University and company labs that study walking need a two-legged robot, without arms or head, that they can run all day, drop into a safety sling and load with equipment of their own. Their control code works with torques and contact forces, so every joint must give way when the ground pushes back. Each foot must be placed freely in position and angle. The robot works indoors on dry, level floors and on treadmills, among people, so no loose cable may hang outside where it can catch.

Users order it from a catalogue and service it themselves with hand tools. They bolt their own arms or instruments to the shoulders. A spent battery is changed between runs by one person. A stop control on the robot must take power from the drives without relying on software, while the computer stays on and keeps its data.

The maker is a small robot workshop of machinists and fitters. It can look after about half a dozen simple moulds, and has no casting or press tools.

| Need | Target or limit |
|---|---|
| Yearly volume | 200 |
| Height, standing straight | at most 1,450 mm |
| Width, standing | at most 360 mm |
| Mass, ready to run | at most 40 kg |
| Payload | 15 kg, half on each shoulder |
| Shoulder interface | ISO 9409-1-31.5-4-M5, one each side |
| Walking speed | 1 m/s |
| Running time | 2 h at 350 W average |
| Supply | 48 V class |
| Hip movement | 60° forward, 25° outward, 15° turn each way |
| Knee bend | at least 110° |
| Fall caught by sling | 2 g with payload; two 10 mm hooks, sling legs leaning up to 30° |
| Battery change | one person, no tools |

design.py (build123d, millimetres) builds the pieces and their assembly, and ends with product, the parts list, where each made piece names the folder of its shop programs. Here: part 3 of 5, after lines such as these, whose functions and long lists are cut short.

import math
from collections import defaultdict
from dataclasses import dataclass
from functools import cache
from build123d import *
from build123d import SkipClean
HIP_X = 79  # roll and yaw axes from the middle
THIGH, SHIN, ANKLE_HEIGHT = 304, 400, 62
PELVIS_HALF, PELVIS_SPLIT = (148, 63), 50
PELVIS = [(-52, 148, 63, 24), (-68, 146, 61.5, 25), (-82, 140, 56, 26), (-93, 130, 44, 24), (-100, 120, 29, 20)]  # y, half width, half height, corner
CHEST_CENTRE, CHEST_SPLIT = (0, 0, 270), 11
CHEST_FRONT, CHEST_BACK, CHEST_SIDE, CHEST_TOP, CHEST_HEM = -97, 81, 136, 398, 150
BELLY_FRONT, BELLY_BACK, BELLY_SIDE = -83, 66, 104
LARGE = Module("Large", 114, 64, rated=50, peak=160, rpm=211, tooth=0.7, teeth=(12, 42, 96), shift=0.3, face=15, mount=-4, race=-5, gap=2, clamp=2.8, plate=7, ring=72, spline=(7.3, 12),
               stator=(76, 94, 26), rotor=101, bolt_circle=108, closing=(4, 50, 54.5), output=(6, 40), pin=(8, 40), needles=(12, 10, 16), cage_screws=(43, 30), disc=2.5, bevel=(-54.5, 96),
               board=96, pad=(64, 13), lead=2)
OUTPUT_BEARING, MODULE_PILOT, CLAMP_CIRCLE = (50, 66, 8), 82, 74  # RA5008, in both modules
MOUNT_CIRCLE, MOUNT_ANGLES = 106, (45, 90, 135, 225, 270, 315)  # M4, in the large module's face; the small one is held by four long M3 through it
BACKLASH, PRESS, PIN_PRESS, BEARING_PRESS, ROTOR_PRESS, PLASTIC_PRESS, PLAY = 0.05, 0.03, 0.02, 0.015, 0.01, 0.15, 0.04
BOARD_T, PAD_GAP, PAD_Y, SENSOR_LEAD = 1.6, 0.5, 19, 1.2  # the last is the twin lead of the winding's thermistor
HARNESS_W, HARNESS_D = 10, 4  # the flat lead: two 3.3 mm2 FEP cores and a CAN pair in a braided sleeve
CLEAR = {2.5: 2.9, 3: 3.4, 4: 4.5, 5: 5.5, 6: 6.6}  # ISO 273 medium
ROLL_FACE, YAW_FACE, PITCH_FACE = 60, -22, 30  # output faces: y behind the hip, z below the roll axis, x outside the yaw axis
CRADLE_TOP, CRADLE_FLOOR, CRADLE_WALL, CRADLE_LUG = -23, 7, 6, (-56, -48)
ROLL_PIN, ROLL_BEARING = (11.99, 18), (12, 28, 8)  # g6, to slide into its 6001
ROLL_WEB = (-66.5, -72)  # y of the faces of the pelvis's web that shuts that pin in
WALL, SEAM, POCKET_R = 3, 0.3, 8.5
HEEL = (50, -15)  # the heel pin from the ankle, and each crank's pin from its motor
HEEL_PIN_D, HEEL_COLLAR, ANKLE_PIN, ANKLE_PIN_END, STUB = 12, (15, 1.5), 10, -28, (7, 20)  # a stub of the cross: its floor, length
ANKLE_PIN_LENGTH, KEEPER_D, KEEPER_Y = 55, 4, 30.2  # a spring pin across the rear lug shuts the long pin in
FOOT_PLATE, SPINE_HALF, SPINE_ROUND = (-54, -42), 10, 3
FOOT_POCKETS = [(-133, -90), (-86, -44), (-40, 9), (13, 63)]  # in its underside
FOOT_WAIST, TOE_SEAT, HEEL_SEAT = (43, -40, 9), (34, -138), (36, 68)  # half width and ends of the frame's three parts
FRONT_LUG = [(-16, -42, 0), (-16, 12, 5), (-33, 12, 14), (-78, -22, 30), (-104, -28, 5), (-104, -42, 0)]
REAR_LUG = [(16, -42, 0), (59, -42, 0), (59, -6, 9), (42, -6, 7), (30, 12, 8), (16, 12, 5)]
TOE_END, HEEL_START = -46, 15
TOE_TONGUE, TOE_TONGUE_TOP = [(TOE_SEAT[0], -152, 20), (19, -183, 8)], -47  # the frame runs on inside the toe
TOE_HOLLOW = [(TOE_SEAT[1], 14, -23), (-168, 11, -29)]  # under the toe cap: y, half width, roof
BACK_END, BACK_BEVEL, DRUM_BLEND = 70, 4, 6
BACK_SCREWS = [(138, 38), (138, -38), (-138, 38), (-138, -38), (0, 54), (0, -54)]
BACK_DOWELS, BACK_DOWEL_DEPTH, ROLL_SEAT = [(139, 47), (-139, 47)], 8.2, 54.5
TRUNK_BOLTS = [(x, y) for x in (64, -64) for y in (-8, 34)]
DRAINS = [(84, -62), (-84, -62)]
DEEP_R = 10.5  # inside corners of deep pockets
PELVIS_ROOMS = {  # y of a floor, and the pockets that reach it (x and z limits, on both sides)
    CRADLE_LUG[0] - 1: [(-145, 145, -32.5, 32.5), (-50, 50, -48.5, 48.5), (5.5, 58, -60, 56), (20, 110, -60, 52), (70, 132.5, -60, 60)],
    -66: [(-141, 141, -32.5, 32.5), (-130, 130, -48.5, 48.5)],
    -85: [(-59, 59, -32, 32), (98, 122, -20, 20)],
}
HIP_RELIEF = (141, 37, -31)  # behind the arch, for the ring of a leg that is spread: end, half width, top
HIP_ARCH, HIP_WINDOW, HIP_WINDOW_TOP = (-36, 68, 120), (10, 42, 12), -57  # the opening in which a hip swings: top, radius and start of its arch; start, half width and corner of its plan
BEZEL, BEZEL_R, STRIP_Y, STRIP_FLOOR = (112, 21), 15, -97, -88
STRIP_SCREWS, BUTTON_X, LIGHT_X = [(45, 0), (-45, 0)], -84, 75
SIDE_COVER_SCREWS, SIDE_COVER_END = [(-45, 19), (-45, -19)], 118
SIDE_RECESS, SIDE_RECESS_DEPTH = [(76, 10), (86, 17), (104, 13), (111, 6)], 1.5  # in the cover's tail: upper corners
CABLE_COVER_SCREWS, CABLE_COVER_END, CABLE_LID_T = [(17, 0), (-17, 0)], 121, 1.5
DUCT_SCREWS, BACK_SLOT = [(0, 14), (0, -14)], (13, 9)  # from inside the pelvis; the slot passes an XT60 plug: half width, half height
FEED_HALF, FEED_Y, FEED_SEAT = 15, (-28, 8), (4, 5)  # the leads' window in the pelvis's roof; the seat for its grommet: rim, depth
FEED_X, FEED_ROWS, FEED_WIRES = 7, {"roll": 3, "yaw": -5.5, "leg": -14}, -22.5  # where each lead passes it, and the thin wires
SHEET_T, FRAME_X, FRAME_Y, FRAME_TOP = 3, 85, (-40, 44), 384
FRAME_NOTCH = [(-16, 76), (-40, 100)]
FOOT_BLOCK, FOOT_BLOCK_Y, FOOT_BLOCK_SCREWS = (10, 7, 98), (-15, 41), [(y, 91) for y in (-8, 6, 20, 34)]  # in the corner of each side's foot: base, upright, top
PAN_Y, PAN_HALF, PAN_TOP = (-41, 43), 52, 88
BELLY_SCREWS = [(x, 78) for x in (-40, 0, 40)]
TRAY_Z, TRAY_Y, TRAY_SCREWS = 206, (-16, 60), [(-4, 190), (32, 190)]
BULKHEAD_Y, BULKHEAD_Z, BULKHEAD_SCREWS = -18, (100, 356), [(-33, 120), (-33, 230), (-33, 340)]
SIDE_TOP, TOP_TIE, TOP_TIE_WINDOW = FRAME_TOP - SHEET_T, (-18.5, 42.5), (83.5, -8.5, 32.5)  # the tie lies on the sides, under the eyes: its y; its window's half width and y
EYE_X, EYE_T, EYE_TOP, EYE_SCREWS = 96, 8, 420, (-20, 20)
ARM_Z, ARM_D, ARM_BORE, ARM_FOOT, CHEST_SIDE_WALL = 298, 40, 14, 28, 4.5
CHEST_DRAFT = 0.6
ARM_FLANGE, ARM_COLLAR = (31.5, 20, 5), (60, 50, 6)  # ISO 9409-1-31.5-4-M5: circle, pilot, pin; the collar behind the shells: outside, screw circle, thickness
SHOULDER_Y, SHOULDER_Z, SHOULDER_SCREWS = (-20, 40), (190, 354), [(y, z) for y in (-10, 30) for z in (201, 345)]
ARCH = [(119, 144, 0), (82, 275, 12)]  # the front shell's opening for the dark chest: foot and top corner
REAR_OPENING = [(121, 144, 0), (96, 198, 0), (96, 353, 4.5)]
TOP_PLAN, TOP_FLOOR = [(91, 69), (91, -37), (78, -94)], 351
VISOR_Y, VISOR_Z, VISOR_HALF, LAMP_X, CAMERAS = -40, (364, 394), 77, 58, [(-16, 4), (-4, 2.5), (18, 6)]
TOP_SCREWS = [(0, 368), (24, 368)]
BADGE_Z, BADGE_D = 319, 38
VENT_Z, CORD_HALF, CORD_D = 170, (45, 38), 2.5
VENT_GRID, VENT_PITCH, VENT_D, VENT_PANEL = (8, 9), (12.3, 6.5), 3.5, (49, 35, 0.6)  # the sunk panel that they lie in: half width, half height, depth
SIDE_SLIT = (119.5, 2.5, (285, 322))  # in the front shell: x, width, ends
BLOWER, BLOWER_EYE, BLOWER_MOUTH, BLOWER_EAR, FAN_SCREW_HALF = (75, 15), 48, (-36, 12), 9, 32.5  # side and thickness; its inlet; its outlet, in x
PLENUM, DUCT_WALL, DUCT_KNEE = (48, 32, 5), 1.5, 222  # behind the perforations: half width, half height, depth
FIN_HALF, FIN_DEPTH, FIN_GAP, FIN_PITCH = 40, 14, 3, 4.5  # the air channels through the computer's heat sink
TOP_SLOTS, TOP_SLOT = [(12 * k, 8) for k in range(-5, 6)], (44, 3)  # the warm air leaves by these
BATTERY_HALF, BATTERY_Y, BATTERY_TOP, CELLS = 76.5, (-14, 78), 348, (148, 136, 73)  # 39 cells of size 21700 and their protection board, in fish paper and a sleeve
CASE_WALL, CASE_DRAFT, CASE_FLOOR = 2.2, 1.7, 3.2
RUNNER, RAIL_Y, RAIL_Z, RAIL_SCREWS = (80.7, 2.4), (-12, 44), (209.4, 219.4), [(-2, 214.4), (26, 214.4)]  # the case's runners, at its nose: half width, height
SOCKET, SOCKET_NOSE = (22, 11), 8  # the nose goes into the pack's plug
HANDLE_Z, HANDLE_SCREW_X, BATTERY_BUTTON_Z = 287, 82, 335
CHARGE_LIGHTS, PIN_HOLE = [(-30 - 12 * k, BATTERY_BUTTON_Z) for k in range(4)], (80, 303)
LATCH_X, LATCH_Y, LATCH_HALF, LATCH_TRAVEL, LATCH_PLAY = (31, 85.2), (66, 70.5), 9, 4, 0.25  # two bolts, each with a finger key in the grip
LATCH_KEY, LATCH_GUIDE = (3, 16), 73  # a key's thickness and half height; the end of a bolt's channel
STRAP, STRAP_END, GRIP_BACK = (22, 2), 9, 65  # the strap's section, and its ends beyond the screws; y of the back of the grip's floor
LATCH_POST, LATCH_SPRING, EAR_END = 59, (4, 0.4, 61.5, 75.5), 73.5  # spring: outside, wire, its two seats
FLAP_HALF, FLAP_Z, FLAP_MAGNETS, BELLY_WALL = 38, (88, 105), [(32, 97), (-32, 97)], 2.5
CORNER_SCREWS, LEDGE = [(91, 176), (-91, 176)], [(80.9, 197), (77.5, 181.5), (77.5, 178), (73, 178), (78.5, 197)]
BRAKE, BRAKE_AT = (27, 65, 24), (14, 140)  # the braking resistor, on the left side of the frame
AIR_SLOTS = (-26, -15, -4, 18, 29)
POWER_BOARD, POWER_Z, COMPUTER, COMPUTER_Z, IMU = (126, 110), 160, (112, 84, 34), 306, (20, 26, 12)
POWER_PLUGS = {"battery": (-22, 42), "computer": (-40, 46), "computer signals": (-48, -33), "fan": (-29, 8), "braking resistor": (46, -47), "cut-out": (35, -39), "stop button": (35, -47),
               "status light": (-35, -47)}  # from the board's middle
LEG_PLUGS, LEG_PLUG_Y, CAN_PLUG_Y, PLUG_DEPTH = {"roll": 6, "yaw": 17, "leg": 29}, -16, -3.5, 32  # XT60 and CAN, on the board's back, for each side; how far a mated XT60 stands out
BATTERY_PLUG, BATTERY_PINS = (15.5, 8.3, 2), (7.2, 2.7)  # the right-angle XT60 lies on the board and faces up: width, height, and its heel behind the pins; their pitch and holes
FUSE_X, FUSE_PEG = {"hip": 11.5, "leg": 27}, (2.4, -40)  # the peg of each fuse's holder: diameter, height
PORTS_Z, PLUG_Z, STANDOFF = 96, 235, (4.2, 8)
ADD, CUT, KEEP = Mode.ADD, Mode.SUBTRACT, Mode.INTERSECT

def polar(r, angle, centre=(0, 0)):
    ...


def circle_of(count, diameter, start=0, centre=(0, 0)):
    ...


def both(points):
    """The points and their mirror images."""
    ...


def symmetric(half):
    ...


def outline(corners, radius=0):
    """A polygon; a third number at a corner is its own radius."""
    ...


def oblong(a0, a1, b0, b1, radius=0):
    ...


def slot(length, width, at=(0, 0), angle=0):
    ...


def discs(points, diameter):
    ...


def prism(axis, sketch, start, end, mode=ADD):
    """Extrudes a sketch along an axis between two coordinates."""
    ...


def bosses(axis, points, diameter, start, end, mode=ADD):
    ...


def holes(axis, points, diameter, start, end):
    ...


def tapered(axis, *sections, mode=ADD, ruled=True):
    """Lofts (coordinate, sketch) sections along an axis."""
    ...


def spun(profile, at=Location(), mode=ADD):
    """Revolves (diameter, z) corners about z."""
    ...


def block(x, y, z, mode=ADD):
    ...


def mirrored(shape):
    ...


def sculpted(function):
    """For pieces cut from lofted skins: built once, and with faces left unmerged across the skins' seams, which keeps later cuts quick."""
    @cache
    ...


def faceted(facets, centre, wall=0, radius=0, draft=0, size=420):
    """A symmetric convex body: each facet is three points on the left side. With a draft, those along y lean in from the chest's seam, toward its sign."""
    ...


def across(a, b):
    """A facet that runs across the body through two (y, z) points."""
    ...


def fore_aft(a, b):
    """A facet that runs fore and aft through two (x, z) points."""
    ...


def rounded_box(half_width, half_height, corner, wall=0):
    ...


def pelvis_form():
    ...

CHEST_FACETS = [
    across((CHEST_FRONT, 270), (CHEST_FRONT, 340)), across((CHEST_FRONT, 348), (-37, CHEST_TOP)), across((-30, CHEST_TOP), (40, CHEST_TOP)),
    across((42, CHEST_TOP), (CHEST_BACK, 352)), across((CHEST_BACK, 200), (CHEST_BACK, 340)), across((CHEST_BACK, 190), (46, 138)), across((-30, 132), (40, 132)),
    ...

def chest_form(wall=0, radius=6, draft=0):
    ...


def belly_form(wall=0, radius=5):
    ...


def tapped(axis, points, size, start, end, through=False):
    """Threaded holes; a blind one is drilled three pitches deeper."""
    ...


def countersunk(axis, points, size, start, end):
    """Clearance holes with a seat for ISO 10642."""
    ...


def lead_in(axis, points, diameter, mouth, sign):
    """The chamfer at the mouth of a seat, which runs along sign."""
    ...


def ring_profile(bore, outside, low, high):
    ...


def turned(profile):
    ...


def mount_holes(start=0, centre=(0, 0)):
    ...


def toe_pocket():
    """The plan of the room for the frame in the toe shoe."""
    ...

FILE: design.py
@cache
def foot_blank():
    (waist, front, rear), (toe, tip), (heel, tail) = FOOT_WAIST, TOE_SEAT, HEEL_SEAT
    with BuildPart() as piece:
        prism("z", outline(symmetric([*TOE_TONGUE[::-1], (toe, front, 5.5), (waist, front, 2), (waist, rear, 1), (heel, rear, 5.5), (heel, tail, 8)])), *FOOT_PLATE)
        block((-waist, waist), (tip, -200), (TOE_TONGUE_TOP, 0), CUT)
        for lug in (FRONT_LUG, REAR_LUG):
            with BuildPart() as spine:
                prism("x", outline([(y, z - 4 * (z == FOOT_PLATE[1]), r) for y, z, r in lug]), -SPINE_HALF, SPINE_HALF)
                fillet([e for face in spine.faces().filter_by(Axis.X) for e in face.edges() if e.center().Z > FOOT_PLATE[1] - 3], SPINE_ROUND)
        for low, high in FOOT_POCKETS:
            for s in (1, -1):
                prism("z", oblong(*sorted((s * 3, s * (toe - 5))), low, high, 4.5), FOOT_PLATE[0], FOOT_PLATE[1] - 5, CUT)
    return piece.part


def make_foot_frame():
    with BuildPart() as piece:
        add(foot_blank())
        spun([(0, 45), (ANKLE_PIN - PIN_PRESS, 45), (ANKLE_PIN - PIN_PRESS, ANKLE_PIN_END), (0, ANKLE_PIN_END - 3)], Rot(-90, 0, 0), CUT)
        holes("x", [(KEEPER_Y, 0)], KEEPER_D, -SPINE_HALF, SPINE_HALF)
        holes("x", [HEEL], HEEL_PIN_D, -SPINE_HALF, SPINE_HALF)
        for s in (1, -1):
            lead_in("x", [HEEL], HEEL_PIN_D, s * SPINE_HALF, -s)
    return piece.part


def shoe_details(mark, treads):
    """A sunk panel in each flank, and grooves across the sole."""
    (y, x), sole = mark, -ANKLE_HEIGHT
    for s in (1, -1):
        prism("x", oblong(y - 13, y + 13, sole + 12, sole + 19, 2), s * x, s * 60, CUT)
    for y in treads:
        block((-60, 60), (y - 1.5, y + 1.5), (sole, sole + 2), CUT)


@cache
def toe_form():
    sole = -ANKLE_HEIGHT
    facets = [
        across((0, sole - 9), (-9, sole - 9)), across((TOE_END, sole), (TOE_END - 4, -20)), across((-198, sole), (-174, -23)), across((-174, -23), (-138, -17)), across((-138, -17), (-50, -21)),
        fore_aft((53, sole), (49, -34)), fore_aft((49, -34), (41, -20)), ((53, -146, sole), (27, -198, sole), (46, -140, -38)),
    ]
    with BuildPart() as form:
        add(faceted(facets, (0, -110, -40), 2, 2))
        block((-70, 70), (-210, 0), (sole, 0), KEEP)
        for s in (1, -1):  # the flanks dip beside the toe cap
            dip = [(-96, -16), (-126, -38), (-205, -42), (-205, 0), (-96, 0)]
            with BuildPart(mode=CUT):
                prism("x", outline(dip), s * 10, s * 70)
                prism("y", outline([(s * 23, -44), (s * 70, -44), (s * 70, 0), (s * 16, 0)]), -210, -90, KEEP)
    return form.part


def toe_hollow(mode=CUT):
    return tapered("y", *[(y, oblong(-half, half, TOE_TONGUE_TOP - 3, roof, 2)) for y, half, roof in TOE_HOLLOW], mode=mode)


def make_toe_shoe():
    """It is pushed on from the front, over the frame's tongue, which carries the toe."""
    with BuildPart() as piece:
        add(toe_form())
        prism("z", toe_pocket(), FOOT_PLATE[0], TOE_TONGUE_TOP + 0.1, CUT)
        block((-TOE_SEAT[0] - 0.1, TOE_SEAT[0] + 0.1), (TOE_SEAT[1] - 0.1, 0), (FOOT_PLATE[0], 0), CUT)
        toe_hollow()
        shoe_details((-72, 50.2), (-65, -85, -105, -125))
    return piece.part


@cache
def heel_form():
    sole = -ANKLE_HEIGHT
    facets = [
        across((0, sole - 9), (9, sole - 9)), across((HEEL_START, sole), (HEEL_START + 5, -30)), across((79, sole), (75, -36)), across((75, -36), (72, -29)), across((20, -29), (70, -29)),
        ((50, 15, sole), (46, 79, sole), (47, 15, -37)), ((47, 15, -37), (43, 79, -37), (42, 15, -29)),
    ]
    with BuildPart() as form:
        add(faceted(facets, (0, 45, -45), 2, 2))
        block((-70, 70), (0, 100), (sole, 0), KEEP)
    return form.part


def make_heel_shoe():
    with BuildPart() as piece:
        add(heel_form())
        prism("z", oblong(-HEEL_SEAT[0] - 0.1, HEEL_SEAT[0] + 0.1, -20, HEEL_SEAT[1] + 0.1, 8), FOOT_PLATE[0], 0, CUT)
        shoe_details((44, 45.2), (32, 50))
    return piece.part


# ================================================================ pelvis
def hips():
    return both([(HIP_X, 0)])


def bezel_outline(inset=0):
    return rounded_box(*BEZEL, BEZEL_R, inset)


def scoops():
    """The shallow facets in the middle of the pelvis's upper and lower front edges."""
    for s in (1, -1):
        section = lambda sink: outline([(y, s * (z - sink)) for y, z in ((-50, 68), (-104, 33), (-104, 80), (-50, 80))])
        tapered("x", *[(x, section(sink)) for x, sink in ((-98, -9), (-64, 1), (64, 1), (98, -9))], mode=CUT)


def hip_window(s):
    start, half, corner = HIP_WINDOW
    return oblong(*sorted((s * start, s * 175)), -half, half, corner)


def hip_relief(s):
    end, half, _ = HIP_RELIEF
    return oblong(*sorted((s * (end - 28), s * end)), -half, half, DEEP_R)


def hip_arch():
    top, radius, _ = HIP_ARCH
    return discs([(0, top - radius)], 2 * radius)


def pelvis_room(floor):
    with BuildSketch(mode=Mode.PRIVATE) as room:
        for x0, x1, z0, z1 in PELVIS_ROOMS[floor]:
            for s in (1, -1):
                add(oblong(*sorted((s * x0, s * x1)), z0, z1, DEEP_R))
        if floor < CRADLE_LUG[0] - 1:
            add(discs(hips(), ROLL_BEARING[1] + 8), mode=CUT)
    return room.sketch


def feed_window(grow=0):
    return oblong(-FEED_HALF - grow, FEED_HALF + grow, FEED_Y[0] - grow, FEED_Y[1] + grow, 4.5)


def feed_grommet_outline():
    """Each lead is pushed into its hole through a slit from the edge."""
    with BuildSketch(mode=Mode.PRIVATE) as sketch:
        add(feed_window(FEED_SEAT[0] - 0.5))
        for x, y in both([(FEED_X, y) for y in FEED_ROWS.values()]):
            add(slot(HARNESS_W, HARNESS_D, (x, y)) + oblong(*sorted((x, 4 * x)), y - 0.25, y + 0.25), mode=CUT)
        add(slot(12, 4, (0, FEED_WIRES)) + oblong(-0.25, 0.25, FEED_WIRES - 15, FEED_WIRES), mode=CUT)
    return sketch.sketch


def make_feed_grommet():
    """It grips the leads when the base pan squeezes it into its seat."""
    with BuildPart() as piece:
        prism("z", feed_grommet_outline(), 0, FEED_SEAT[1] + 1)
    return piece.part


@sculpted
def make_pelvis_shell():
    top = PELVIS_HALF[1]
    with BuildPart() as piece:
        add(pelvis_form())
        scoops()
        for floor in PELVIS_ROOMS:
            prism("y", pelvis_room(floor), PELVIS_SPLIT, floor, CUT)
        prism("y", bezel_outline(4), -110, STRIP_FLOOR, CUT)
        holes("y", hips(), ROLL_BEARING[1] - 4, -110, ROLL_WEB[1])
        holes("y", hips(), ROLL_BEARING[1] - 4, ROLL_WEB[0], 0)
        prism("y", slot(40, 14), -110, -60, CUT)  # for the leads of button and light
        for s in (1, -1):
            prism("z", hip_window(s), -top, HIP_WINDOW_TOP, CUT)
            prism("z", hip_relief(s), -top, HIP_RELIEF[2], CUT)
            prism("x", hip_arch(), s * HIP_ARCH[2], s * 160, CUT)
        holes("y", hips(), ROLL_BEARING[1] - BEARING_PRESS, CRADLE_LUG[0] - 1, CRADLE_LUG[0] - 1 - ROLL_BEARING[2])
        lead_in("y", hips(), ROLL_BEARING[1] - BEARING_PRESS, CRADLE_LUG[0] - 1, -1)
        tapped("y", BACK_SCREWS, 5, PELVIS_SPLIT, PELVIS_SPLIT - 12)
        holes("y", BACK_DOWELS, 4 - PIN_PRESS, PELVIS_SPLIT, PELVIS_SPLIT - 8)
        holes("y", STRIP_SCREWS, CLEAR[3], STRIP_FLOOR, STRIP_FLOOR + WALL)
        tapped("z", TRUNK_BOLTS, 6, top, top - 12, True)
        tapped("z", PAN_BOLTS, 4, top, top - 8, True)
        holes("z", IMU_SCREWS, 4, top + 1, top - 15)
        prism("z", feed_window(), top + 1, top - 15, CUT)
        prism("z", feed_window(FEED_SEAT[0]), top + 1, top - FEED_SEAT[1], CUT)
        holes("z", DRAINS, 4, -top - 1, -top + 16)
        for s in (1, -1):
            tapped("x", SIDE_COVER_SCREWS, 3, s * 149, s * 141)
    return piece.part


def back_pocket():
    return oblong(-16, 16, -42, 42, 7)


def drum_blends(grow=0, mode=ADD):
    """The coves in which the back runs up into the two drums."""
    lip, top = LARGE.diameter / 2 + 1, BACK_END + DRUM_BLEND
    with BuildSketch(mode=Mode.PRIVATE) as section:
        add(oblong(0, lip + DRUM_BLEND, PELVIS_SPLIT, top + grow))
        add(discs([(lip + DRUM_BLEND, top)], 2 * (DRUM_BLEND - grow)), mode=CUT)
        add(oblong(lip + grow, 100, top, top + 1), mode=CUT)
    cove = revolve(section.sketch.face(), Axis.Y, mode=Mode.PRIVATE)
    for x, z in hips():
        add(Pos(x, 0, z) * cove, mode=mode)


def roll_screws():
    return [spot for hip in hips() for spot in mount_holes(0, hip)]


def make_pelvis_back():
    """Closes the pelvis and carries the two roll modules."""
    with BuildPart() as piece:
        prism("y", rounded_box(*PELVIS[0][1:]), PELVIS_SPLIT, BACK_END)
        drum_blends()
        with BuildPart(mode=KEEP) as bevelled:
            prism("y", rounded_box(*PELVIS[0][1:]), PELVIS_SPLIT, BACK_END + DRUM_BLEND)
            chamfer(bevelled.faces().sort_by(Axis.Y)[-1].edges(), BACK_BEVEL + DRUM_BLEND)
        holes("y", hips(), LARGE.diameter + 0.2, ROLL_FACE - LARGE.mount, BACK_END + DRUM_BLEND)
        holes("y", hips(), MODULE_PILOT, PELVIS_SPLIT, BACK_END)
        prism("y", back_pocket(), PELVIS_SPLIT, BACK_END - 8, CUT)
        holes("y", roll_screws(), CLEAR[4], PELVIS_SPLIT, BACK_END)
        holes("y", hips(), MOUNT_CIRCLE + 9, PELVIS_SPLIT, ROLL_SEAT)
        holes("y", BACK_DOWELS, 4 + PLAY, PELVIS_SPLIT, PELVIS_SPLIT + BACK_DOWEL_DEPTH)
        holes("y", BACK_SCREWS, CLEAR[5], PELVIS_SPLIT, BACK_END)
        holes("y", BACK_SCREWS, 9, PELVIS_SPLIT + 10, BACK_END + DRUM_BLEND)
        prism("y", rounded_box(*BACK_SLOT, 6.5), PELVIS_SPLIT, BACK_END, CUT)
        holes("y", DUCT_SCREWS, CLEAR[3], PELVIS_SPLIT, BACK_END)
    return piece.part


def make_bezel():
    with BuildPart() as piece:
        tapered("y", (PELVIS[-1][0], bezel_outline()), (PELVIS[-1][0] - 2, bezel_outline(1.5)))
        prism("y", bezel_outline(4.3), PELVIS[-1][0], STRIP_Y + 4)
        tapered("y", (PELVIS[-1][0] - 2, bezel_outline(4)), (STRIP_Y, bezel_outline(7)), mode=CUT)
        prism("y", bezel_outline(7), STRIP_Y, STRIP_Y + 2.5, CUT)
        prism("y", bezel_outline(9.5), STRIP_Y, STRIP_FLOOR, CUT)
    return piece.part


def make_strip():
    """The dark face inside the bezel; its two screws draw both against the pelvis."""
    with BuildPart() as piece:
        prism("y", bezel_outline(7.25), STRIP_Y, STRIP_Y + 2.5)
        bosses("y", STRIP_SCREWS, 8, STRIP_Y, STRIP_FLOOR)
        holes("y", STRIP_SCREWS, 2.3, STRIP_Y + 1.2, STRIP_FLOOR)
        prism("y", slot(42, 19, (BUTTON_X + 11, 0)), STRIP_Y, STRIP_Y + 1, CUT)
        holes("y", [(BUTTON_X, 0)], 12.2, STRIP_Y, STRIP_FLOOR)
        prism("y", slot(24.4, 3.4, (LIGHT_X, 0)), STRIP_Y, STRIP_FLOOR, CUT)
    return piece.part


def make_button(shank, head, length, rib):
    """A panel switch without its nut; it grips the wall between z = 0 and the nut."""
    with BuildPart() as piece:
        spun([(0, 3), (head - 3, 3), (head, 1.5), (head, 0), (shank, 0), (shank, -length), (0, -length)])
        if rib:
            prism("z", slot(head - 4, 3, angle=90), 3, 3 + rib)
    return piece.part


def make_panel_nut():
    with BuildPart() as piece:
        prism("z", outline(circle_of(6, 16)), 0, 2)
        holes("z", [(0, 0)], 12, 0, 2)
    return piece.part


def make_light(length, width, depth):
    with BuildPart() as piece:
        prism("z", slot(length, width), 0, depth)
        block((-length / 2 - 2, length / 2 + 2), (-width / 2 - 1.5, width / 2 + 1.5), (0, -2))
    return piece.part


def side_cover_form(plan, wall):
    side, end = PELVIS_HALF[0], SIDE_COVER_END - wall
    with BuildPart(mode=Mode.PRIVATE) as form:
        prism("z", outline(plan), -40, 40)
        prism("x", outline([(y, s * (z - wall), r) for s in (1, -1) for y, z, r in [(-57, 31, 12), (68, 31, 6), (78, 24, 0), (100, 22, 0), (end, 12, 0)][::s]]), 120, 170, KEEP)
        prism("y", outline([(x, s * (z - 1.3 * wall)) for s in (1, -1) for x, z in [(120, 40), (side + 2, 32), (side + 12, 18)][::s]]), -60, 130, KEEP)
    return form.part


def make_side_cover():
    """Its hollow tail reaches back to the drum, over the roll module's spare mouth."""
    side, end, back = PELVIS_HALF[0], SIDE_COVER_END, BACK_END + 0.3
    outside = [(side, -57), (side + 3, -55), (side + 3, 24), (side + 8, 40), (side + 8, 72), (side + 2, 100), (side - 7.5, 115), (side - 11, end), (126, end), (126, back), (side + 0.3, back), (side + 0.3, PELVIS_SPLIT), (side, PELVIS_SPLIT)]
    room = [(side - 1, 16), (side + 1.5, 16), (side + 1.5, 24.5), (side + 6.5, 40.5), (side + 4.5, 72), (side - 1.3, 99.5), (side - 11, 114), (side - 13, end - 1.5), (120, end - 1.5), (120, 60), (side - 1, 60)]
    with BuildPart() as piece:
        add(skin := side_cover_form(outside, 0))
        with BuildPart(mode=CUT):
            prism("x", outline([*SIDE_RECESS, *[(y, -z) for y, z in SIDE_RECESS[::-1]]], 3), side - 15, side + 15)
            add(Pos(-SIDE_RECESS_DEPTH, 0, 0) * skin, mode=CUT)
        holes("y", [(HIP_X, 0)], LARGE.diameter + 0.8, BACK_END, 130)
        drum_blends(0.4, CUT)
        add(side_cover_form(room, 1.6), mode=CUT)
        block((side - 8, side), (107, 108.5), (-5, 5), CUT)  # a slit
        countersunk("x", SIDE_COVER_SCREWS, 3, side + 3, side)
    return piece.part


def make_cable_cover():
    """The bridge between the drums, in which the roll modules' leads run to the pelvis. The bars for its lid's screws lie behind the mouths."""
    end = CABLE_COVER_END - CABLE_LID_T
    with BuildPart() as piece:
        prism("y", oblong(-30, 30, -11, 11), BACK_END, end)
        bosses("y", DUCT_SCREWS, 8, BACK_END, BACK_END + 12)
        prism("y", oblong(-30, 30, -BACK_SLOT[1], BACK_SLOT[1]), BACK_END, end, CUT)
        for x, _ in CABLE_COVER_SCREWS:
            block((x - 3.5, x + 3.5), (end - 5.5, end), (-10, 10))
        holes("y", hips(), LARGE.diameter + 0.8, BACK_END, end)
        drum_blends(0.3, CUT)
        holes("y", DUCT_SCREWS, 2.3, BACK_END, BACK_END + 10)
        holes("y", CABLE_COVER_SCREWS, 2.3, end - 5.5, end)
    return piece.part


def make_cable_lid():
    with BuildPart() as piece:
        prism("y", oblong(-30, 30, -11, 11), CABLE_COVER_END - CABLE_LID_T, CABLE_COVER_END)
        holes("y", hips(), LARGE.diameter + 0.8, BACK_END, CABLE_COVER_END)
        holes("y", CABLE_COVER_SCREWS, CLEAR[3], BACK_END, CABLE_COVER_END)
    return piece.part


# ================================================================ torso frame
def folded(corners):
    """The section of a bent sheet, from the corners of its outside, going round it to the left; bends have an inner radius of one thickness."""
    points = [Vector(c) for c in corners]
    ways = [(b - a).normalized() for a, b in zip(points, points[1:])]
    left = [Vector(-w.Y, w.X) * SHEET_T for w in ways]
    shifts = [left[0], *(a + b for a, b in zip(left, left[1:])), left[-1]]
    turns = [0, *(a.cross(b).Z for a, b in zip(ways, ways[1:])), 0]
    radius = lambda turn: 0 if not turn else SHEET_T * (2 if turn > 0 else 1)
    return outline([(p.X, p.Y, radius(t)) for p, t in zip(points, turns)] + [((p + s).X, (p + s).Y, radius(-t)) for p, s, t in zip(points, shifts, turns)][::-1])


PAN_Z = PELVIS_HALF[1]
SECTIONS = {
    "pan": [(PAN_Y[0], PAN_TOP), (PAN_Y[0], PAN_Z), (PAN_Y[1], PAN_Z), (PAN_Y[1], PAN_TOP + 22)],
    "side": [(PAN_HALF + 2, PAN_Z), (FRAME_X, PAN_Z), (FRAME_X, SIDE_TOP - SHEET_T), (EYE_X + 7, SIDE_TOP - SHEET_T)],
    "tray": [(FRAME_X - SHEET_T, TRAY_Z - 25), (FRAME_X - SHEET_T, TRAY_Z), (SHEET_T - FRAME_X, TRAY_Z), (SHEET_T - FRAME_X, TRAY_Z - 25)],
    "bulkhead": [(FRAME_X - SHEET_T, BULKHEAD_Y - 22), (FRAME_X - SHEET_T, BULKHEAD_Y), (SHEET_T - FRAME_X, BULKHEAD_Y), (SHEET_T - FRAME_X, BULKHEAD_Y - 22)],
}
PAN_BOLTS, IMU_SCREWS = [(36, 0), (-36, 0)], [(-14, 23), (14, 23)]
POWER_SCREWS = [(x, POWER_Z + z) for x in (-58, 58) for z in (-50, 50)]
BRAKE_SCREWS = [(y, z) for y in (-18.5, 18.5) for z in (-17.5, 17.5)]
COMPUTER_SCREWS = [(x, COMPUTER_Z + z) for x in (-61, 61) for z in (-30, 30)]
PLUG_SCREWS, PORT_SCREWS = [(-20, PLUG_Z), (20, PLUG_Z)], [(-29, PORTS_Z), (29, PORTS_Z)]


def make_base_pan():
    """Holds the inertial unit and the rear sockets; the two dark housings are screwed to its flanges."""
    with BuildPart() as piece:
        prism("x", folded(SECTIONS["pan"]), -PAN_HALF, PAN_HALF)
        prism("z", feed_window(), PAN_Z, PAN_Z + SHEET_T, CUT)
        holes("z", PAN_BOLTS, CLEAR[4], PAN_Z, PAN_Z + SHEET_T)
        tapped("z", IMU_SCREWS, 3, PAN_Z, PAN_Z + SHEET_T, True)
        tapped("y", BELLY_SCREWS, 4, *PAN_Y, True)
        tapped("y", PORT_SCREWS, 3, PAN_Y[1] - SHEET_T, PAN_Y[1], True)
        prism("y", oblong(-23, 23, PORTS_Z - 8, PORTS_Z + 8, 2), PAN_Y[1] - SHEET_T, PAN_Y[1], CUT)
    return piece.part


def arm_screws(circle):
    return circle_of(4, circle, 45, (CHEST_SPLIT, ARM_Z))


def eye_screws():
    return [(EYE_X, CHEST_SPLIT + y) for y in EYE_SCREWS]


def flange_corner():
    edge = SECTIONS["side"][-1][0]
    return [(edge - 12, FRAME_Y[0]), (edge, FRAME_Y[0]), (edge, FRAME_Y[0] + 12)]


def side_windows():
    return [oblong(-16, 28, low, high, 8) for low, high in ((226, 268), (322, 356))]


def brake_screws():
    return [(BRAKE_AT[0] + y, BRAKE_AT[1] + z) for y, z in BRAKE_SCREWS]


@cache
def frame_side():
    """An ear reaches back beside the battery, and has the slot for its latch."""
    inside = FRAME_X - SHEET_T
    with BuildPart() as piece:
        prism("y", folded(SECTIONS["side"]), *FRAME_Y)
        prism("x", outline([(FRAME_Y[1], HANDLE_Z - 30), (EAR_END, HANDLE_Z - 16, 3), (EAR_END, HANDLE_Z + 16, 3), (FRAME_Y[1], HANDLE_Z + 30)]), inside, FRAME_X)
        prism("x", oblong(LATCH_Y[0] - 1, LATCH_Y[1] + 0.2, HANDLE_Z - LATCH_HALF - 1.5, HANDLE_Z + LATCH_HALF + 1.5, 1), inside, FRAME_X, CUT)
        holes("z", foot_block_bolts(), CLEAR[6], PAN_Z, PAN_Z + SHEET_T)
        holes("z", eye_screws(), CLEAR[5], SIDE_TOP - SHEET_T, SIDE_TOP)
        holes("x", TRAY_SCREWS + BULKHEAD_SCREWS + RAIL_SCREWS, CLEAR[4], inside, FRAME_X)
        holes("x", arm_screws(ARM_FOOT) + FOOT_BLOCK_SCREWS, CLEAR[5], inside, FRAME_X)
        holes("x", [(CHEST_SPLIT, ARM_Z)], ARM_BORE, inside, FRAME_X)
        holes("x", TOP_SCREWS, CLEAR[3], inside, FRAME_X)
        prism("x", outline([(FRAME_Y[0], 0), (FRAME_NOTCH[0][0], 0), *FRAME_NOTCH]), 0, FRAME_X, CUT)
        prism("z", outline(flange_corner()), SIDE_TOP - SHEET_T, SIDE_TOP, CUT)
        for window in side_windows():
            prism("x", window, inside, FRAME_X, CUT)
    return piece.part


def make_left_frame_side():
    """It is also the braking resistor's heat sink."""
    with BuildPart() as piece:
        add(frame_side())
        tapped("x", brake_screws(), 3, FRAME_X - SHEET_T, FRAME_X, True)
    return piece.part

def make_right_frame_side():
    with BuildPart() as piece:
        add(frame_side())
        prism("x", oblong(-16, 28, 108, 170, 8), FRAME_X - SHEET_T, FRAME_X, CUT)
    return mirrored(piece.part)


def foot_block_bolts():
    return [spot for spot in TRUNK_BOLTS if spot[0] > 0]


def make_foot_block():
    """Takes the torso's weight and moments from a side's wall straight to the two bolts in the pelvis, past the sheet's bend. It serves both sides."""
    (base, upright, top), wall, floor, toe = FOOT_BLOCK, FRAME_X - SHEET_T, PAN_Z + SHEET_T, SECTIONS["side"][0][0]
    with BuildPart() as piece:
        prism("y", outline([(toe, floor, 0), (wall, floor, SHEET_T + 0.5), (wall, top, 0), (wall - upright, top, 0), (wall - upright, floor + base, 5.5), (toe, floor + base, 0)]), *FOOT_BLOCK_Y)
        holes("z", foot_block_bolts(), CLEAR[6], floor, floor + base)
        tapped("x", FOOT_BLOCK_SCREWS, 5, wall, wall - upright, True)
    return piece.part


def make_battery_rail():
    """Holds a runner of the battery down on the tray; its rear end leads the runner in."""
    (front, rear), (low, high) = RAIL_Y, RAIL_Z
    with BuildPart() as piece:
        prism("x", outline([(front, low), (rear - 10, low), (rear, low + 4), (rear, high), (front, high)], 1), 0, SHEET_T)
        tapped("x", RAIL_SCREWS, 4, 0, SHEET_T, True)
    return piece.part


def make_battery_tray():
    with BuildPart() as piece:
        prism("y", folded(SECTIONS["tray"]), *TRAY_Y)
        tapped("x", TRAY_SCREWS, 4, -FRAME_X, FRAME_X, True)
    return piece.part


def bulkhead_windows():
    return [oblong(-14, 14, PLUG_Z - 8, PLUG_Z + 8, 2), oblong(-40, 40, COMPUTER_Z - 28, COMPUTER_Z + 28, 8), oblong(-46, 46, POWER_Z - 40, POWER_Z + 34, 8)]


def make_bulkhead():
    """Carries the computer, the power board and the battery's socket."""
    faces = (BULKHEAD_Y - SHEET_T, BULKHEAD_Y)
    with BuildPart() as piece:
        prism("z", folded(SECTIONS["bulkhead"]), *BULKHEAD_Z)
        tapped("x", BULKHEAD_SCREWS, 4, -FRAME_X, FRAME_X, True)
        tapped("y", COMPUTER_SCREWS + PLUG_SCREWS, 3, *faces, True)
        holes("y", POWER_SCREWS, STANDOFF[0], *faces)
        for window in bulkhead_windows():
            prism("y", window, *faces, CUT)
    return piece.part


def make_top_tie():
    """Holds the frame's sides apart when a sling draws the eyes together. The top cover's bosses and the warm air pass its window."""
    edge, (half, front, rear) = SECTIONS["side"][-1][0], TOP_TIE_WINDOW
    with BuildPart() as piece:
        prism("z", oblong(-edge, edge, *TOP_TIE, 2) - oblong(-half, half, front, rear, 3), SIDE_TOP, FRAME_TOP)
        holes("z", both(eye_screws()), CLEAR[5], SIDE_TOP, FRAME_TOP)
    return piece.part


def make_lifting_eye():
    base, height = CHEST_TOP - FRAME_TOP, EYE_TOP - FRAME_TOP
    with BuildPart() as piece:
        prism("x", outline(symmetric([(27, 0, 0), (27, base + 1, 2), (18, base + 3, 3.5), (9, height, 6)])), -EYE_T / 2, EYE_T / 2)
        prism("x", outline(symmetric([(10.5, base + 3, 3), (5, height - 6, 3)])), -EYE_T, EYE_T, CUT)
        tapped("z", [(0, y) for y in EYE_SCREWS], 5, 0, 10)
    return piece.part


ARM_LENGTH = CHEST_SIDE - FRAME_X
ARM_STEP = ARM_LENGTH - CHEST_SIDE_WALL


def arm_profile():
    (collar, _, thickness), pilot = ARM_COLLAR, ARM_FLANGE[1]
    return [(ARM_BORE, 0), (ARM_D - 1, 0), (ARM_D, 0.5), (ARM_D, ARM_STEP - thickness), (collar, ARM_STEP - thickness), (collar, ARM_STEP), (ARM_D, ARM_STEP), (ARM_D, ARM_LENGTH - 0.5),
            (ARM_D - 1, ARM_LENGTH), (pilot + 1, ARM_LENGTH), (pilot, ARM_LENGTH - 0.5), (pilot, ARM_LENGTH - 6), (ARM_BORE, ARM_LENGTH - 6)]


def arm_pin():
    return [(0, ARM_FLANGE[0] / 2)]


def make_arm_mount():
    """Its face, flush with the white shells, is an ISO 9409-1-31.5-4-M5 flange for a user's arm; the shells are screwed to the collar behind it."""
    with BuildPart() as piece:
        spun(arm_profile())
        tapped("z", circle_of(4, ARM_FOOT, 45), 5, 0, 11)
        tapped("z", circle_of(4, ARM_COLLAR[1], 45), 4, ARM_STEP, ARM_STEP - ARM_COLLAR[2], True)
        tapped("z", circle_of(4, ARM_FLANGE[0], 45), 5, ARM_LENGTH, ARM_LENGTH - 12)
        holes("z", arm_pin(), ARM_FLANGE[2], ARM_LENGTH, ARM_LENGTH - 6)
    return piece.part


def make_power_board():
    with BuildPart() as piece:
        prism("z", rounded_box(POWER_BOARD[0] / 2, POWER_BOARD[1] / 2, 3), 0, BOARD_T)
        holes("z", [(x, z - POWER_Z) for x, z in POWER_SCREWS], 3.2, 0, BOARD_T)
        holes("z", both([(x, FUSE_PEG[1]) for x in FUSE_X.values()]), FUSE_PEG[0], 0, BOARD_T)
        holes("z", [polar(BATTERY_PINS[0] / 2, angle, POWER_PLUGS["battery"]) for angle in (0, 180)], BATTERY_PINS[1], 0, BOARD_T)
    return piece.part


def make_battery_plug():
    """Both halves, mated. Its pins are at the origin, and its lead leaves along y."""
    (width, height, heel), (pitch, hole) = BATTERY_PLUG, BATTERY_PINS
    with BuildPart() as piece:
        prism("z", oblong(-width / 2, width / 2, -heel, PLUG_DEPTH, 1), 0, height)
        bosses("z", both([(pitch / 2, 0)]), hole - 0.2, -BOARD_T - 1, 0)
    return piece.part


def make_unit(size, screws, ears=2):
    """A bought unit: its case, with a flange for its screws."""
    with BuildPart() as piece:
        prism("z", rounded_box(size[0] / 2, size[1] / 2, 1.5), 0, size[2])
        prism("z", rounded_box(max(x for x, _ in screws) + 4, max(max(y for _, y in screws) + 4, 6), 1.5), 0, ears)
        holes("z", screws, CLEAR[3], 0, ears)
    return piece.part


def make_box(length, width, height):
    with BuildPart() as piece:
        prism("z", rounded_box(length / 2, width / 2, 2), 0, height)
        chamfer(piece.faces().sort_by(Axis.Z)[0].edges(), 1)
    return piece.part


def fan_screws(z=0):
    return [(s * FAN_SCREW_HALF, z + s * FAN_SCREW_HALF) for s in (1, -1)]


def make_blower():
    """It draws air in at z = 0 and blows it along y."""
    (side, thickness), (left, right) = BLOWER, BLOWER_MOUTH
    with BuildPart() as piece:
        prism("z", rounded_box(side / 2, side / 2, 1), 0, -thickness)
        spun(ring_profile(30, 64, 1.5 - thickness, -1.5), mode=CUT)
        spun(ring_profile(30, BLOWER_EYE, -1.5, 0), mode=CUT)
        block((left, right), (16, side), (1.5 - thickness, -1.5), CUT)
        for angle in range(0, 360, 30):
            prism("z", slot(8, 1, polar(27.5, angle), angle), -2, -thickness)
        holes("z", fan_screws(), CLEAR[3], 0, -thickness)
        holes("z", fan_screws(), 6.5, -BLOWER_EAR, -thickness)
    return piece.part


def make_computer(size, screws):
    """Air passes through its heat sink along y."""
    with BuildPart() as piece:
        add(make_unit(size, screws))
        top, count = size[2] - DUCT_WALL, int(2 * FIN_HALF / FIN_PITCH)
        for k in range(count + 1):
            x = FIN_PITCH * (k - count / 2)
            block((x - FIN_GAP / 2, x + FIN_GAP / 2), (-size[1], size[1]), (top - FIN_DEPTH, top), CUT)
    return piece.part


BLOWER_Y = BELLY_FRONT + BELLY_WALL + PLENUM[2] + DUCT_WALL


def make_air_duct():
    """A box behind the perforations, which lets the blower draw only outside air, and a chimney from the blower's mouth to the computer's heat sink."""
    (half, height, _), (side, thickness), (left, right), wall = PLENUM, BLOWER, BLOWER_MOUTH, DUCT_WALL
    inside, mouth, fins = BELLY_FRONT + BELLY_WALL, VENT_Z + side / 2 + 0.2, BULKHEAD_Y - SHEET_T - COMPUTER[2] + wall
    low, high = (left, right, BLOWER_Y + wall, BLOWER_Y + thickness - wall), (-FIN_HALF, FIN_HALF, fins, fins + FIN_DEPTH)
    chimney = lambda grow: [(z, oblong(x0 - grow, x1 + grow, y0 - grow, y1 + grow)) for z, (x0, x1, y0, y1) in ((mouth, low), (DUCT_KNEE, low), (COMPUTER_Z - COMPUTER[1] / 2 - 0.5, high))]
    with BuildPart() as piece:
        prism("y", oblong(-half, half, VENT_Z - height, VENT_Z + height, 2), inside, BLOWER_Y)
        block((-side / 2, side / 2), (BLOWER_Y - wall, BLOWER_Y), (VENT_Z - side / 2, DUCT_KNEE))
        tapered("z", *chimney(wall))
        tapered("z", *chimney(0), mode=CUT)
        prism("y", oblong(wall - half, half - wall, VENT_Z - height + wall, VENT_Z + height - wall, 0.5), inside, BLOWER_Y - wall, CUT)
        holes("y", [(0, VENT_Z)], BLOWER_EYE, inside, BLOWER_Y)
        holes("y", fan_screws(VENT_Z), 7.5, inside, BLOWER_Y - wall)
        holes("y", fan_screws(VENT_Z), CLEAR[3], inside, BLOWER_Y)
    return piece.part


# ================================================================ torso shells
def arch(grow=0):
    return outline(symmetric([(x + grow, z + grow * (z > 200), r) for x, z, r in [(ARCH[0][0], 100, 0), *ARCH]]))


def rear_opening(grow=0):
    return outline(symmetric([(x + grow, z + grow * (z > 200), r) for x, z, r in [(REAR_OPENING[0][0], 100, 0), *REAR_OPENING]]))


def top_plan(grow=0):
    return outline(symmetric([(x + grow, y + grow * math.copysign(1, y), 6.5) for x, y in TOP_PLAN]))


def chest_openings(grow, mode):
    """Where the white shells give way to the dark chest, the battery and the belly."""
    prism("y", arch(grow), -120, CHEST_SPLIT, mode)
    prism("y", rear_opening(grow), CHEST_SPLIT, 120, mode)
    block((-150, 150), (-120, 120), (100, CHEST_HEM + grow), mode)


def drafted_edge(at, half):
    """The (y, height) points of an opening's edge, which recedes toward the chest's seam so that the shells leave their cores."""
    return (CHEST_SPLIT - half, at), (CHEST_SPLIT, at + half * math.tan(math.radians(CHEST_DRAFT))), (CHEST_SPLIT + half, at)


def eye_notch(s):
    front, middle, rear = [(s * x, y) for y, x in drafted_edge(EYE_X + EYE_T / 2 + 0.5, 29)]
    return outline([(s * (FRAME_X - 5), front[1]), (*front, 2.2), middle, (*rear, 2.2), (s * (FRAME_X - 5), rear[1])])


@cache
def chest_blank(sign):
    """The front (-1) or rear (1) white shell, as moulded."""
    inside, draft = CHEST_SIDE - CHEST_SIDE_WALL + WALL + 0.3, sign * CHEST_DRAFT
    with BuildPart() as shell:
        add(chest_form(draft=draft))
        add(faceted([*CHEST_FACETS, fore_aft((inside, 0), (inside, 1))], CHEST_CENTRE, 2 * WALL, WALL, draft), mode=CUT)  # the hollow
        block((-150, 150), (CHEST_SPLIT + sign * 0.25, sign * 120), (100, 420), KEEP)
        chest_openings(0, CUT)
        prism("z", top_plan(), TOP_FLOOR, 420, CUT)
        prism("x", outline([*drafted_edge(CHEST_HEM, 60), (CHEST_SPLIT, 100)]), -150, 150, CUT)
        prism("z", outline(symmetric([(x, y) for y, x in drafted_edge(TOP_PLAN[0][0], 48)])), TOP_FLOOR, 420, CUT)
        if sign > 0:
            tapered("y", *[(y, rear_opening(grow)) for y, grow in drafted_edge(0, 60)[1:]], mode=CUT)
        for s in (1, -1):
            prism("z", eye_notch(s), FRAME_TOP, 420, CUT)
        holes("x", [(CHEST_SPLIT, ARM_Z)], ARM_D + 0.6, -CHEST_SIDE, CHEST_SIDE)
        if sign < 0:
            holes("y", [(0, BADGE_Z)], BADGE_D + 1, CHEST_FRONT, CHEST_FRONT + 1)
            x, width, (low, high) = SIDE_SLIT
            for s in (1, -1):
                tapered("y", *[(y, slot(high - low + grow, width + grow, (s * x, (low + high) / 2), 90)) for y, grow in ((-80, 0), (-55, 0.8))], mode=CUT)
    return shell.part


def on_half(sign, spots):
    return [spot for spot in spots if (spot[0] - CHEST_SPLIT) * sign > 0]


def chest_half(sign):
    with BuildPart() as piece:
        add(chest_blank(sign))
        holes("x", on_half(sign, SHOULDER_SCREWS), 4, -CHEST_SIDE, CHEST_SIDE)  # for heat-set inserts
        for s in (1, -1):
            countersunk("x", on_half(sign, arm_screws(ARM_COLLAR[1])), 4, s * CHEST_SIDE, s * (CHEST_SIDE - CHEST_SIDE_WALL))
    return piece.part


def make_front_shell():
    return chest_half(-1)


def make_rear_shell():
    return chest_half(1)


def make_badge():
    return turned([(0, 0), (BADGE_D, 0), (BADGE_D, 1.4), (BADGE_D - 1, 1.8), (BADGE_D - 4, 1.8), (BADGE_D - 5, 1.3), (0, 1.3)])


def make_shoulder_cover():
    """Drawn about the middle of its width, so that it serves both sides."""
    half = (SHOULDER_Y[1] - SHOULDER_Y[0]) / 2
    with BuildPart() as piece:
        tapered("x", (0, oblong(-half, half, *SHOULDER_Z, 10)), (4, oblong(2 - half, half - 2, SHOULDER_Z[0] + 2, SHOULDER_Z[1] - 2, 8)))
        tapered("x", (3, oblong(2.5 - half, half - 2.5, ARM_Z - 21, ARM_Z + 21)), (13, oblong(-17, 17, ARM_Z - 9, ARM_Z + 9)))
        tapered("x", (0, oblong(6 - half, half - 6, ARM_Z - 17, ARM_Z + 17)), (3, oblong(6 - half, half - 6, ARM_Z - 17, ARM_Z + 17)), (10, oblong(-16, 16, ARM_Z - 8, ARM_Z + 8)), mode=CUT)
        countersunk("x", [(y - sum(SHOULDER_Y) / 2, z) for y, z in SHOULDER_SCREWS], 3, 4, 0)
    return piece.part


def visor_outline(grow=0):
    return outline(symmetric([(VISOR_HALF - 8 + grow, VISOR_Z[0] - grow, 4), (VISOR_HALF + grow, VISOR_Z[0] + 12, 4), (VISOR_HALF + grow, VISOR_Z[1] + grow, 2)]))


def visor_holes():
    middle = sum(VISOR_Z) / 2 + 5
    return [slot(30.4, 10.4, (s * LAMP_X, middle)) for s in (1, -1)] + [discs([(x, middle)], d) for x, d in CAMERAS]


def make_top_cover():
    inside = FRAME_X - SHEET_T
    with BuildPart() as piece:
        add(chest_form(-1))
        prism("z", top_plan(-0.4), TOP_FLOOR + 0.4, 420, KEEP)
        with BuildPart(mode=CUT):
            add(chest_form(1, 3))
            prism("y", visor_outline(2.5), -120, VISOR_Y + 2.5, CUT)
        prism("y", visor_outline(), -120, VISOR_Y, CUT)
        block((-VISOR_HALF, VISOR_HALF), (-120, VISOR_Y - 3), (VISOR_Z[1] - 3, 420), CUT)
        block((-VISOR_HALF + 1, VISOR_HALF - 1), (VISOR_Y, VISOR_Y + 2.5), (VISOR_Z[0] + 12, VISOR_Z[1] - 2.5), CUT)
        for spot in TOP_SLOTS:
            prism("z", slot(*TOP_SLOT, spot, 90), CHEST_TOP - 3, CHEST_TOP + 2, CUT)
        for s in (1, -1):
            block((s * (inside - 8), s * inside), (-7, 31), (362, CHEST_TOP - 1))
            holes("x", TOP_SCREWS, 2.3, s * inside, s * (inside - 8))
    return piece.part


def make_visor():
    with BuildPart() as piece:
        prism("z", visor_outline(-0.4), 0, 2)
        for hole in visor_holes():
            prism("z", hole, 0, 2, CUT)
    return piece.part


def collar_form(wall):
    bevels = [across((CHEST_FRONT, 276), (-88, 251)), ((82, -94, 274), (119, -31, CHEST_HEM), (69, -84, 246)), fore_aft((120, CHEST_HEM), (BELLY_SIDE, 141)),
              across((CHEST_BACK, 197), (74, 176)), across((76, 176), (BELLY_BACK, 150)), ((99, CHEST_BACK, 196), (120, 46, CHEST_HEM), (86, BELLY_BACK, 152))]
    return faceted(CHEST_FACETS + bevels, CHEST_CENTRE, wall + 2, 2)


def cord_anchors():
    return [(sx * CORD_HALF[0], VENT_Z + sz * CORD_HALF[1]) for sx, sz in ((1, 1), (-1, 1), (1, -1), (-1, -1))]


def make_cord():
    """An elastic cord that runs round four screws, crossed."""
    corners = [Vector(x, BELLY_FRONT - 1.5, z) for x, z in cord_anchors()]
    with BuildPart() as piece:
        with Locations(*[Plane(corner, z_dir=(0, 1, 0)) for corner in corners]):
            Torus(3.05, CORD_D / 2 + 0.2)
        for k, (a, b) in enumerate(zip(corners, corners[1:] + corners[:1])):
            along = (b - a).normalized()
            extrude(Plane(a + along * 3, z_dir=along) * discs([(0, 0)], CORD_D + 0.1 * (k == 1)), (b - a).length - 6)
    return piece.part


FLAP_SEAT = BELLY_BACK - 4.5


def flap_outline(grow=0):
    return oblong(-FLAP_HALF - grow, FLAP_HALF + grow, FLAP_Z[0] - grow, FLAP_Z[1] + grow, 2 + grow)


def chest_pocket(grow=0):
    """The hollow over the dark chest panel."""
    return outline(symmetric([(80 + grow, 190, 0), (66 + grow, 252 + grow, 10 + grow)]))


def belly_room(wall):
    with BuildPart(mode=Mode.PRIVATE) as room:
        add(collar_form(wall))
        prism("y", chest_pocket(wall), -120, -55, CUT)
        add(belly_form(wall, 5 - wall))
    return room.part


def air_slots(s):
    """Some of the air leaves by these, in the lower edges, after it has passed the power board."""
    with BuildPart(mode=Mode.PRIVATE) as slots:
        for y in AIR_SLOTS:
            block((s * 80, s * 130), (y - 2, y + 2), (70, 80))
    return slots.part


@cache
def belly_shell():
    with BuildPart() as collar:  # the bevelled band under the white shells' edge
        chest_openings(-0.4, ADD)
        add(collar_form(0), mode=KEEP)
        block((-150, 150), (CHEST_SPLIT, 120), (197, 400), CUT)
        prism("y", chest_pocket(), -120, -55, CUT)
    with BuildPart() as room:
        add(belly_room(BELLY_WALL))
        holes("y", BELLY_SCREWS, 11, PAN_Y[0], -90)
        holes("y", BELLY_SCREWS, 11, PAN_Y[1], 90)
        holes("y", CORNER_SCREWS, 9.5, -90, 90)  # two tubes that tie the housings together
    with BuildPart() as shell:
        add(belly_form())
        block((-150, 150), (-150, 150), (PAN_Z + 0.5, 400), KEEP)
        add(collar.part)
        add(room.part, mode=CUT)
        holes("y", BELLY_SCREWS, CLEAR[4], -90, 90)
        holes("y", BELLY_SCREWS, 8, -90, PAN_Y[0] - 5)
        holes("y", BELLY_SCREWS, 8, PAN_Y[1] + 5, 90)
        for s in (1, -1):
            add(air_slots(s), mode=CUT)
    return shell.part


def make_front_housing():
    with BuildPart() as piece:
        add(belly_shell())
        block((-150, 150), (-120, CHEST_SPLIT - 0.2), (0, 400), KEEP)
        for x, z in cord_anchors():
            angle = math.degrees(math.atan2(z - VENT_Z, x))
            prism("y", slot(12, 8, polar(11, angle, (x, z)), angle), BELLY_FRONT, BELLY_FRONT - 2)
        bosses("y", cord_anchors(), 7, BELLY_FRONT + 1, BELLY_FRONT + 5)
        bosses("y", fan_screws(VENT_Z), 7, BELLY_FRONT + 1, BLOWER_Y - DUCT_WALL)
        half, height, depth = VENT_PANEL
        prism("y", oblong(-half, half, VENT_Z - height, VENT_Z + height, 3) - discs(cord_anchors(), 12), BELLY_FRONT, BELLY_FRONT + depth, CUT)
        holes("y", [(x, VENT_Z + z) for x, z, _ in (spot.position for spot in GridLocations(*VENT_PITCH, *VENT_GRID))], VENT_D, BELLY_FRONT, BELLY_FRONT + BELLY_WALL)
        holes("y", cord_anchors(), 2.3, BELLY_FRONT, BELLY_FRONT + 5)
        holes("y", fan_screws(VENT_Z), 2.3, BLOWER_Y, BELLY_FRONT + 1.5)
        bosses("y", CORNER_SCREWS, 9.5, CHEST_SPLIT - 0.2, CHEST_SPLIT + 0.2)
        holes("y", CORNER_SCREWS, 2.3, CHEST_SPLIT + 0.2, CHEST_SPLIT - 14)
    return piece.part


def make_rear_housing():
    with BuildPart() as piece:
        add(belly_shell())
        block((-150, 150), (CHEST_SPLIT + 0.2, 120), (0, 400), KEEP)
        with BuildPart():  # the stepped ledge under the battery
            prism("x", outline(LEDGE), -95, 95)
            prism("y", outline(symmetric([(79, 178), (94, 192), (94, 197)])), 60, 90, KEEP)
        holes("y", CORNER_SCREWS, CLEAR[3], CHEST_SPLIT, 90)
        holes("y", CORNER_SCREWS, 6.5, CHEST_SPLIT + 4, 90)
        prism("y", flap_outline(0.4), 30, 90, CUT)
        for x, z in FLAP_MAGNETS:  # lugs behind the opening
            side = math.copysign(1, x)
            block((x - side * 5, side * (FLAP_HALF + 4)), (FLAP_SEAT - 4.5, FLAP_SEAT), (z - 5, z + 5))
            block((side * (FLAP_HALF + 0.4), side * (FLAP_HALF + 4)), (FLAP_SEAT, BELLY_BACK - 1), (z - 5, z + 5))
        holes("y", FLAP_MAGNETS, 6.2, FLAP_SEAT, FLAP_SEAT - 3)
    return piece.part


def make_flap():
    """Two magnets hold it over the sockets; a fingernail lifts it off by the nick in its lower edge."""
    with BuildPart() as piece:
        prism("y", flap_outline(), BELLY_BACK - BELLY_WALL, BELLY_BACK)
        add(belly_form(), mode=KEEP)
        bosses("y", FLAP_MAGNETS, 9, FLAP_SEAT, BELLY_BACK - 1.5)
        holes("y", FLAP_MAGNETS, 6.2, FLAP_SEAT, FLAP_SEAT + 3)
        block((-6, 6), (FLAP_SEAT, BELLY_BACK), (FLAP_Z[0], FLAP_Z[0] + 1.2), CUT)
    return piece.part


# ================================================================ battery
def grip_outline(inset=0):
    return outline([(-52 + inset, HANDLE_Z), (-42 + inset, HANDLE_Z - 19 + inset), (42 - inset, HANDLE_Z - 19 + inset), (52 - inset, HANDLE_Z), (42 - inset, HANDLE_Z + 19 - inset), (-42 + inset, HANDLE_Z + 19 - inset)], 3)


def case_section(grow, wall=0):
    """Its floor is flat, for the tray; sides and roof lean by the draft."""
    half = BATTERY_HALF + grow - wall
    return oblong(-half, half, TRAY_Z + (CASE_FLOOR - grow) * wall / CASE_WALL, BATTERY_TOP + grow - wall, 4 - wall)


def runner_section(grow):
    half, height = RUNNER
    return oblong(-half - grow / 2, half + grow / 2, TRAY_Z, TRAY_Z + height + grow / 2)


def latch_way(start, end, front, rear):
    """Room for both latches, between two distances from the middle."""
    for s in (1, -1):
        block((s * start, s * end), (front, rear), (HANDLE_Z - LATCH_HALF - LATCH_PLAY, HANDLE_Z + LATCH_HALF + LATCH_PLAY), CUT)


def latch_notch():
    flank = [(LATCH_Y[0] - LATCH_PLAY, LATCH_HALF + LATCH_PLAY), (BATTERY_Y[1], LATCH_HALF + 2 * LATCH_PLAY)]
    return outline([(y, HANDLE_Z + side * half) for side in (1, -1) for y, half in flank[::side]])


def make_battery_case():
    """Open toward the lid. Its floor stands out on both sides as runners, and the latches pass through two notches in its rim."""
    with BuildPart() as piece:
        tapered("y", (BATTERY_Y[0], case_section(0)), (BATTERY_Y[1], case_section(CASE_DRAFT)))
        tapered("y", (BATTERY_Y[0], runner_section(0)), (BATTERY_Y[1], runner_section(CASE_DRAFT)))
        with BuildPart(mode=CUT) as room:
            tapered("y", (BATTERY_Y[0] + CASE_WALL, case_section(0, CASE_WALL)), (BATTERY_Y[1], case_section(CASE_DRAFT, CASE_WALL)))
            fillet(room.faces().sort_by(Axis.Y)[0].edges(), 1)
        prism("y", oblong(-SOCKET[0] / 2 - 2, SOCKET[0] / 2 + 2, PLUG_Z - SOCKET[1] / 2 - 2, PLUG_Z + SOCKET[1] / 2 + 2, 1.5), BATTERY_Y[0], BATTERY_Y[0] + CASE_WALL, CUT)
        for s in (1, -1):
            prism("x", latch_notch(), s * (BATTERY_HALF - 5), s * FRAME_X, CUT)
    return piece.part


def make_cells():
    """The block of cells; its plug is sunk into its front."""
    with BuildPart() as piece:
        add(make_box(*CELLS))
        with Locations((0, TRAY_Z + CASE_FLOOR + CELLS[1] / 2 - PLUG_Z)):
            Box(SOCKET[0] + 0.4, SOCKET[1] + 0.4, 2 * SOCKET_NOSE + 2, mode=CUT)
    return piece.part


def latch_posts():
    return both([(LATCH_POST, HANDLE_Z)])


def make_battery_lid():
    """On its inside, each latch slides in a channel, round a post that is its spring's seat and takes its screw; the latch's key comes through a slot in the grip's floor."""
    (front, rear), inside, cheek, (key, half) = LATCH_Y, BATTERY_Y[1], LATCH_HALF + 3, LATCH_KEY
    with BuildPart() as piece:
        prism("y", oblong(-95.5, 95.5, 198, 352.5, 4), inside, CHEST_BACK)
        prism("y", grip_outline(-2), GRIP_BACK, inside)
        for s in (1, -1):
            block((s * 46, s * LATCH_GUIDE), (front, inside), (HANDLE_Z - cheek, HANDLE_Z + cheek))
            block((s * (LATCH_X[0] - LATCH_TRAVEL), s * (LATCH_X[0] + key + LATCH_PLAY)), (GRIP_BACK, CHEST_BACK), (HANDLE_Z - half - LATCH_PLAY, HANDLE_Z + half + LATCH_PLAY), CUT)
        tapered("y", (CHEST_BACK, grip_outline()), (GRIP_BACK + 2, grip_outline(5)), mode=CUT)
        latch_way(LATCH_X[0] - LATCH_TRAVEL, FRAME_X, GRIP_BACK, rear + LATCH_PLAY)
        bosses("y", latch_posts(), 5, front - LATCH_PLAY, inside)
        holes("y", latch_posts(), 2.3, front - 1, inside)
        holes("y", both([(HANDLE_SCREW_X, HANDLE_Z)]), CLEAR[4], inside, CHEST_BACK)
        holes("y", [(0, BATTERY_BUTTON_Z)], 12.2, inside, CHEST_BACK)
        holes("y", [*CHARGE_LIGHTS, PIN_HOLE], 2, inside, CHEST_BACK)
    return piece.part
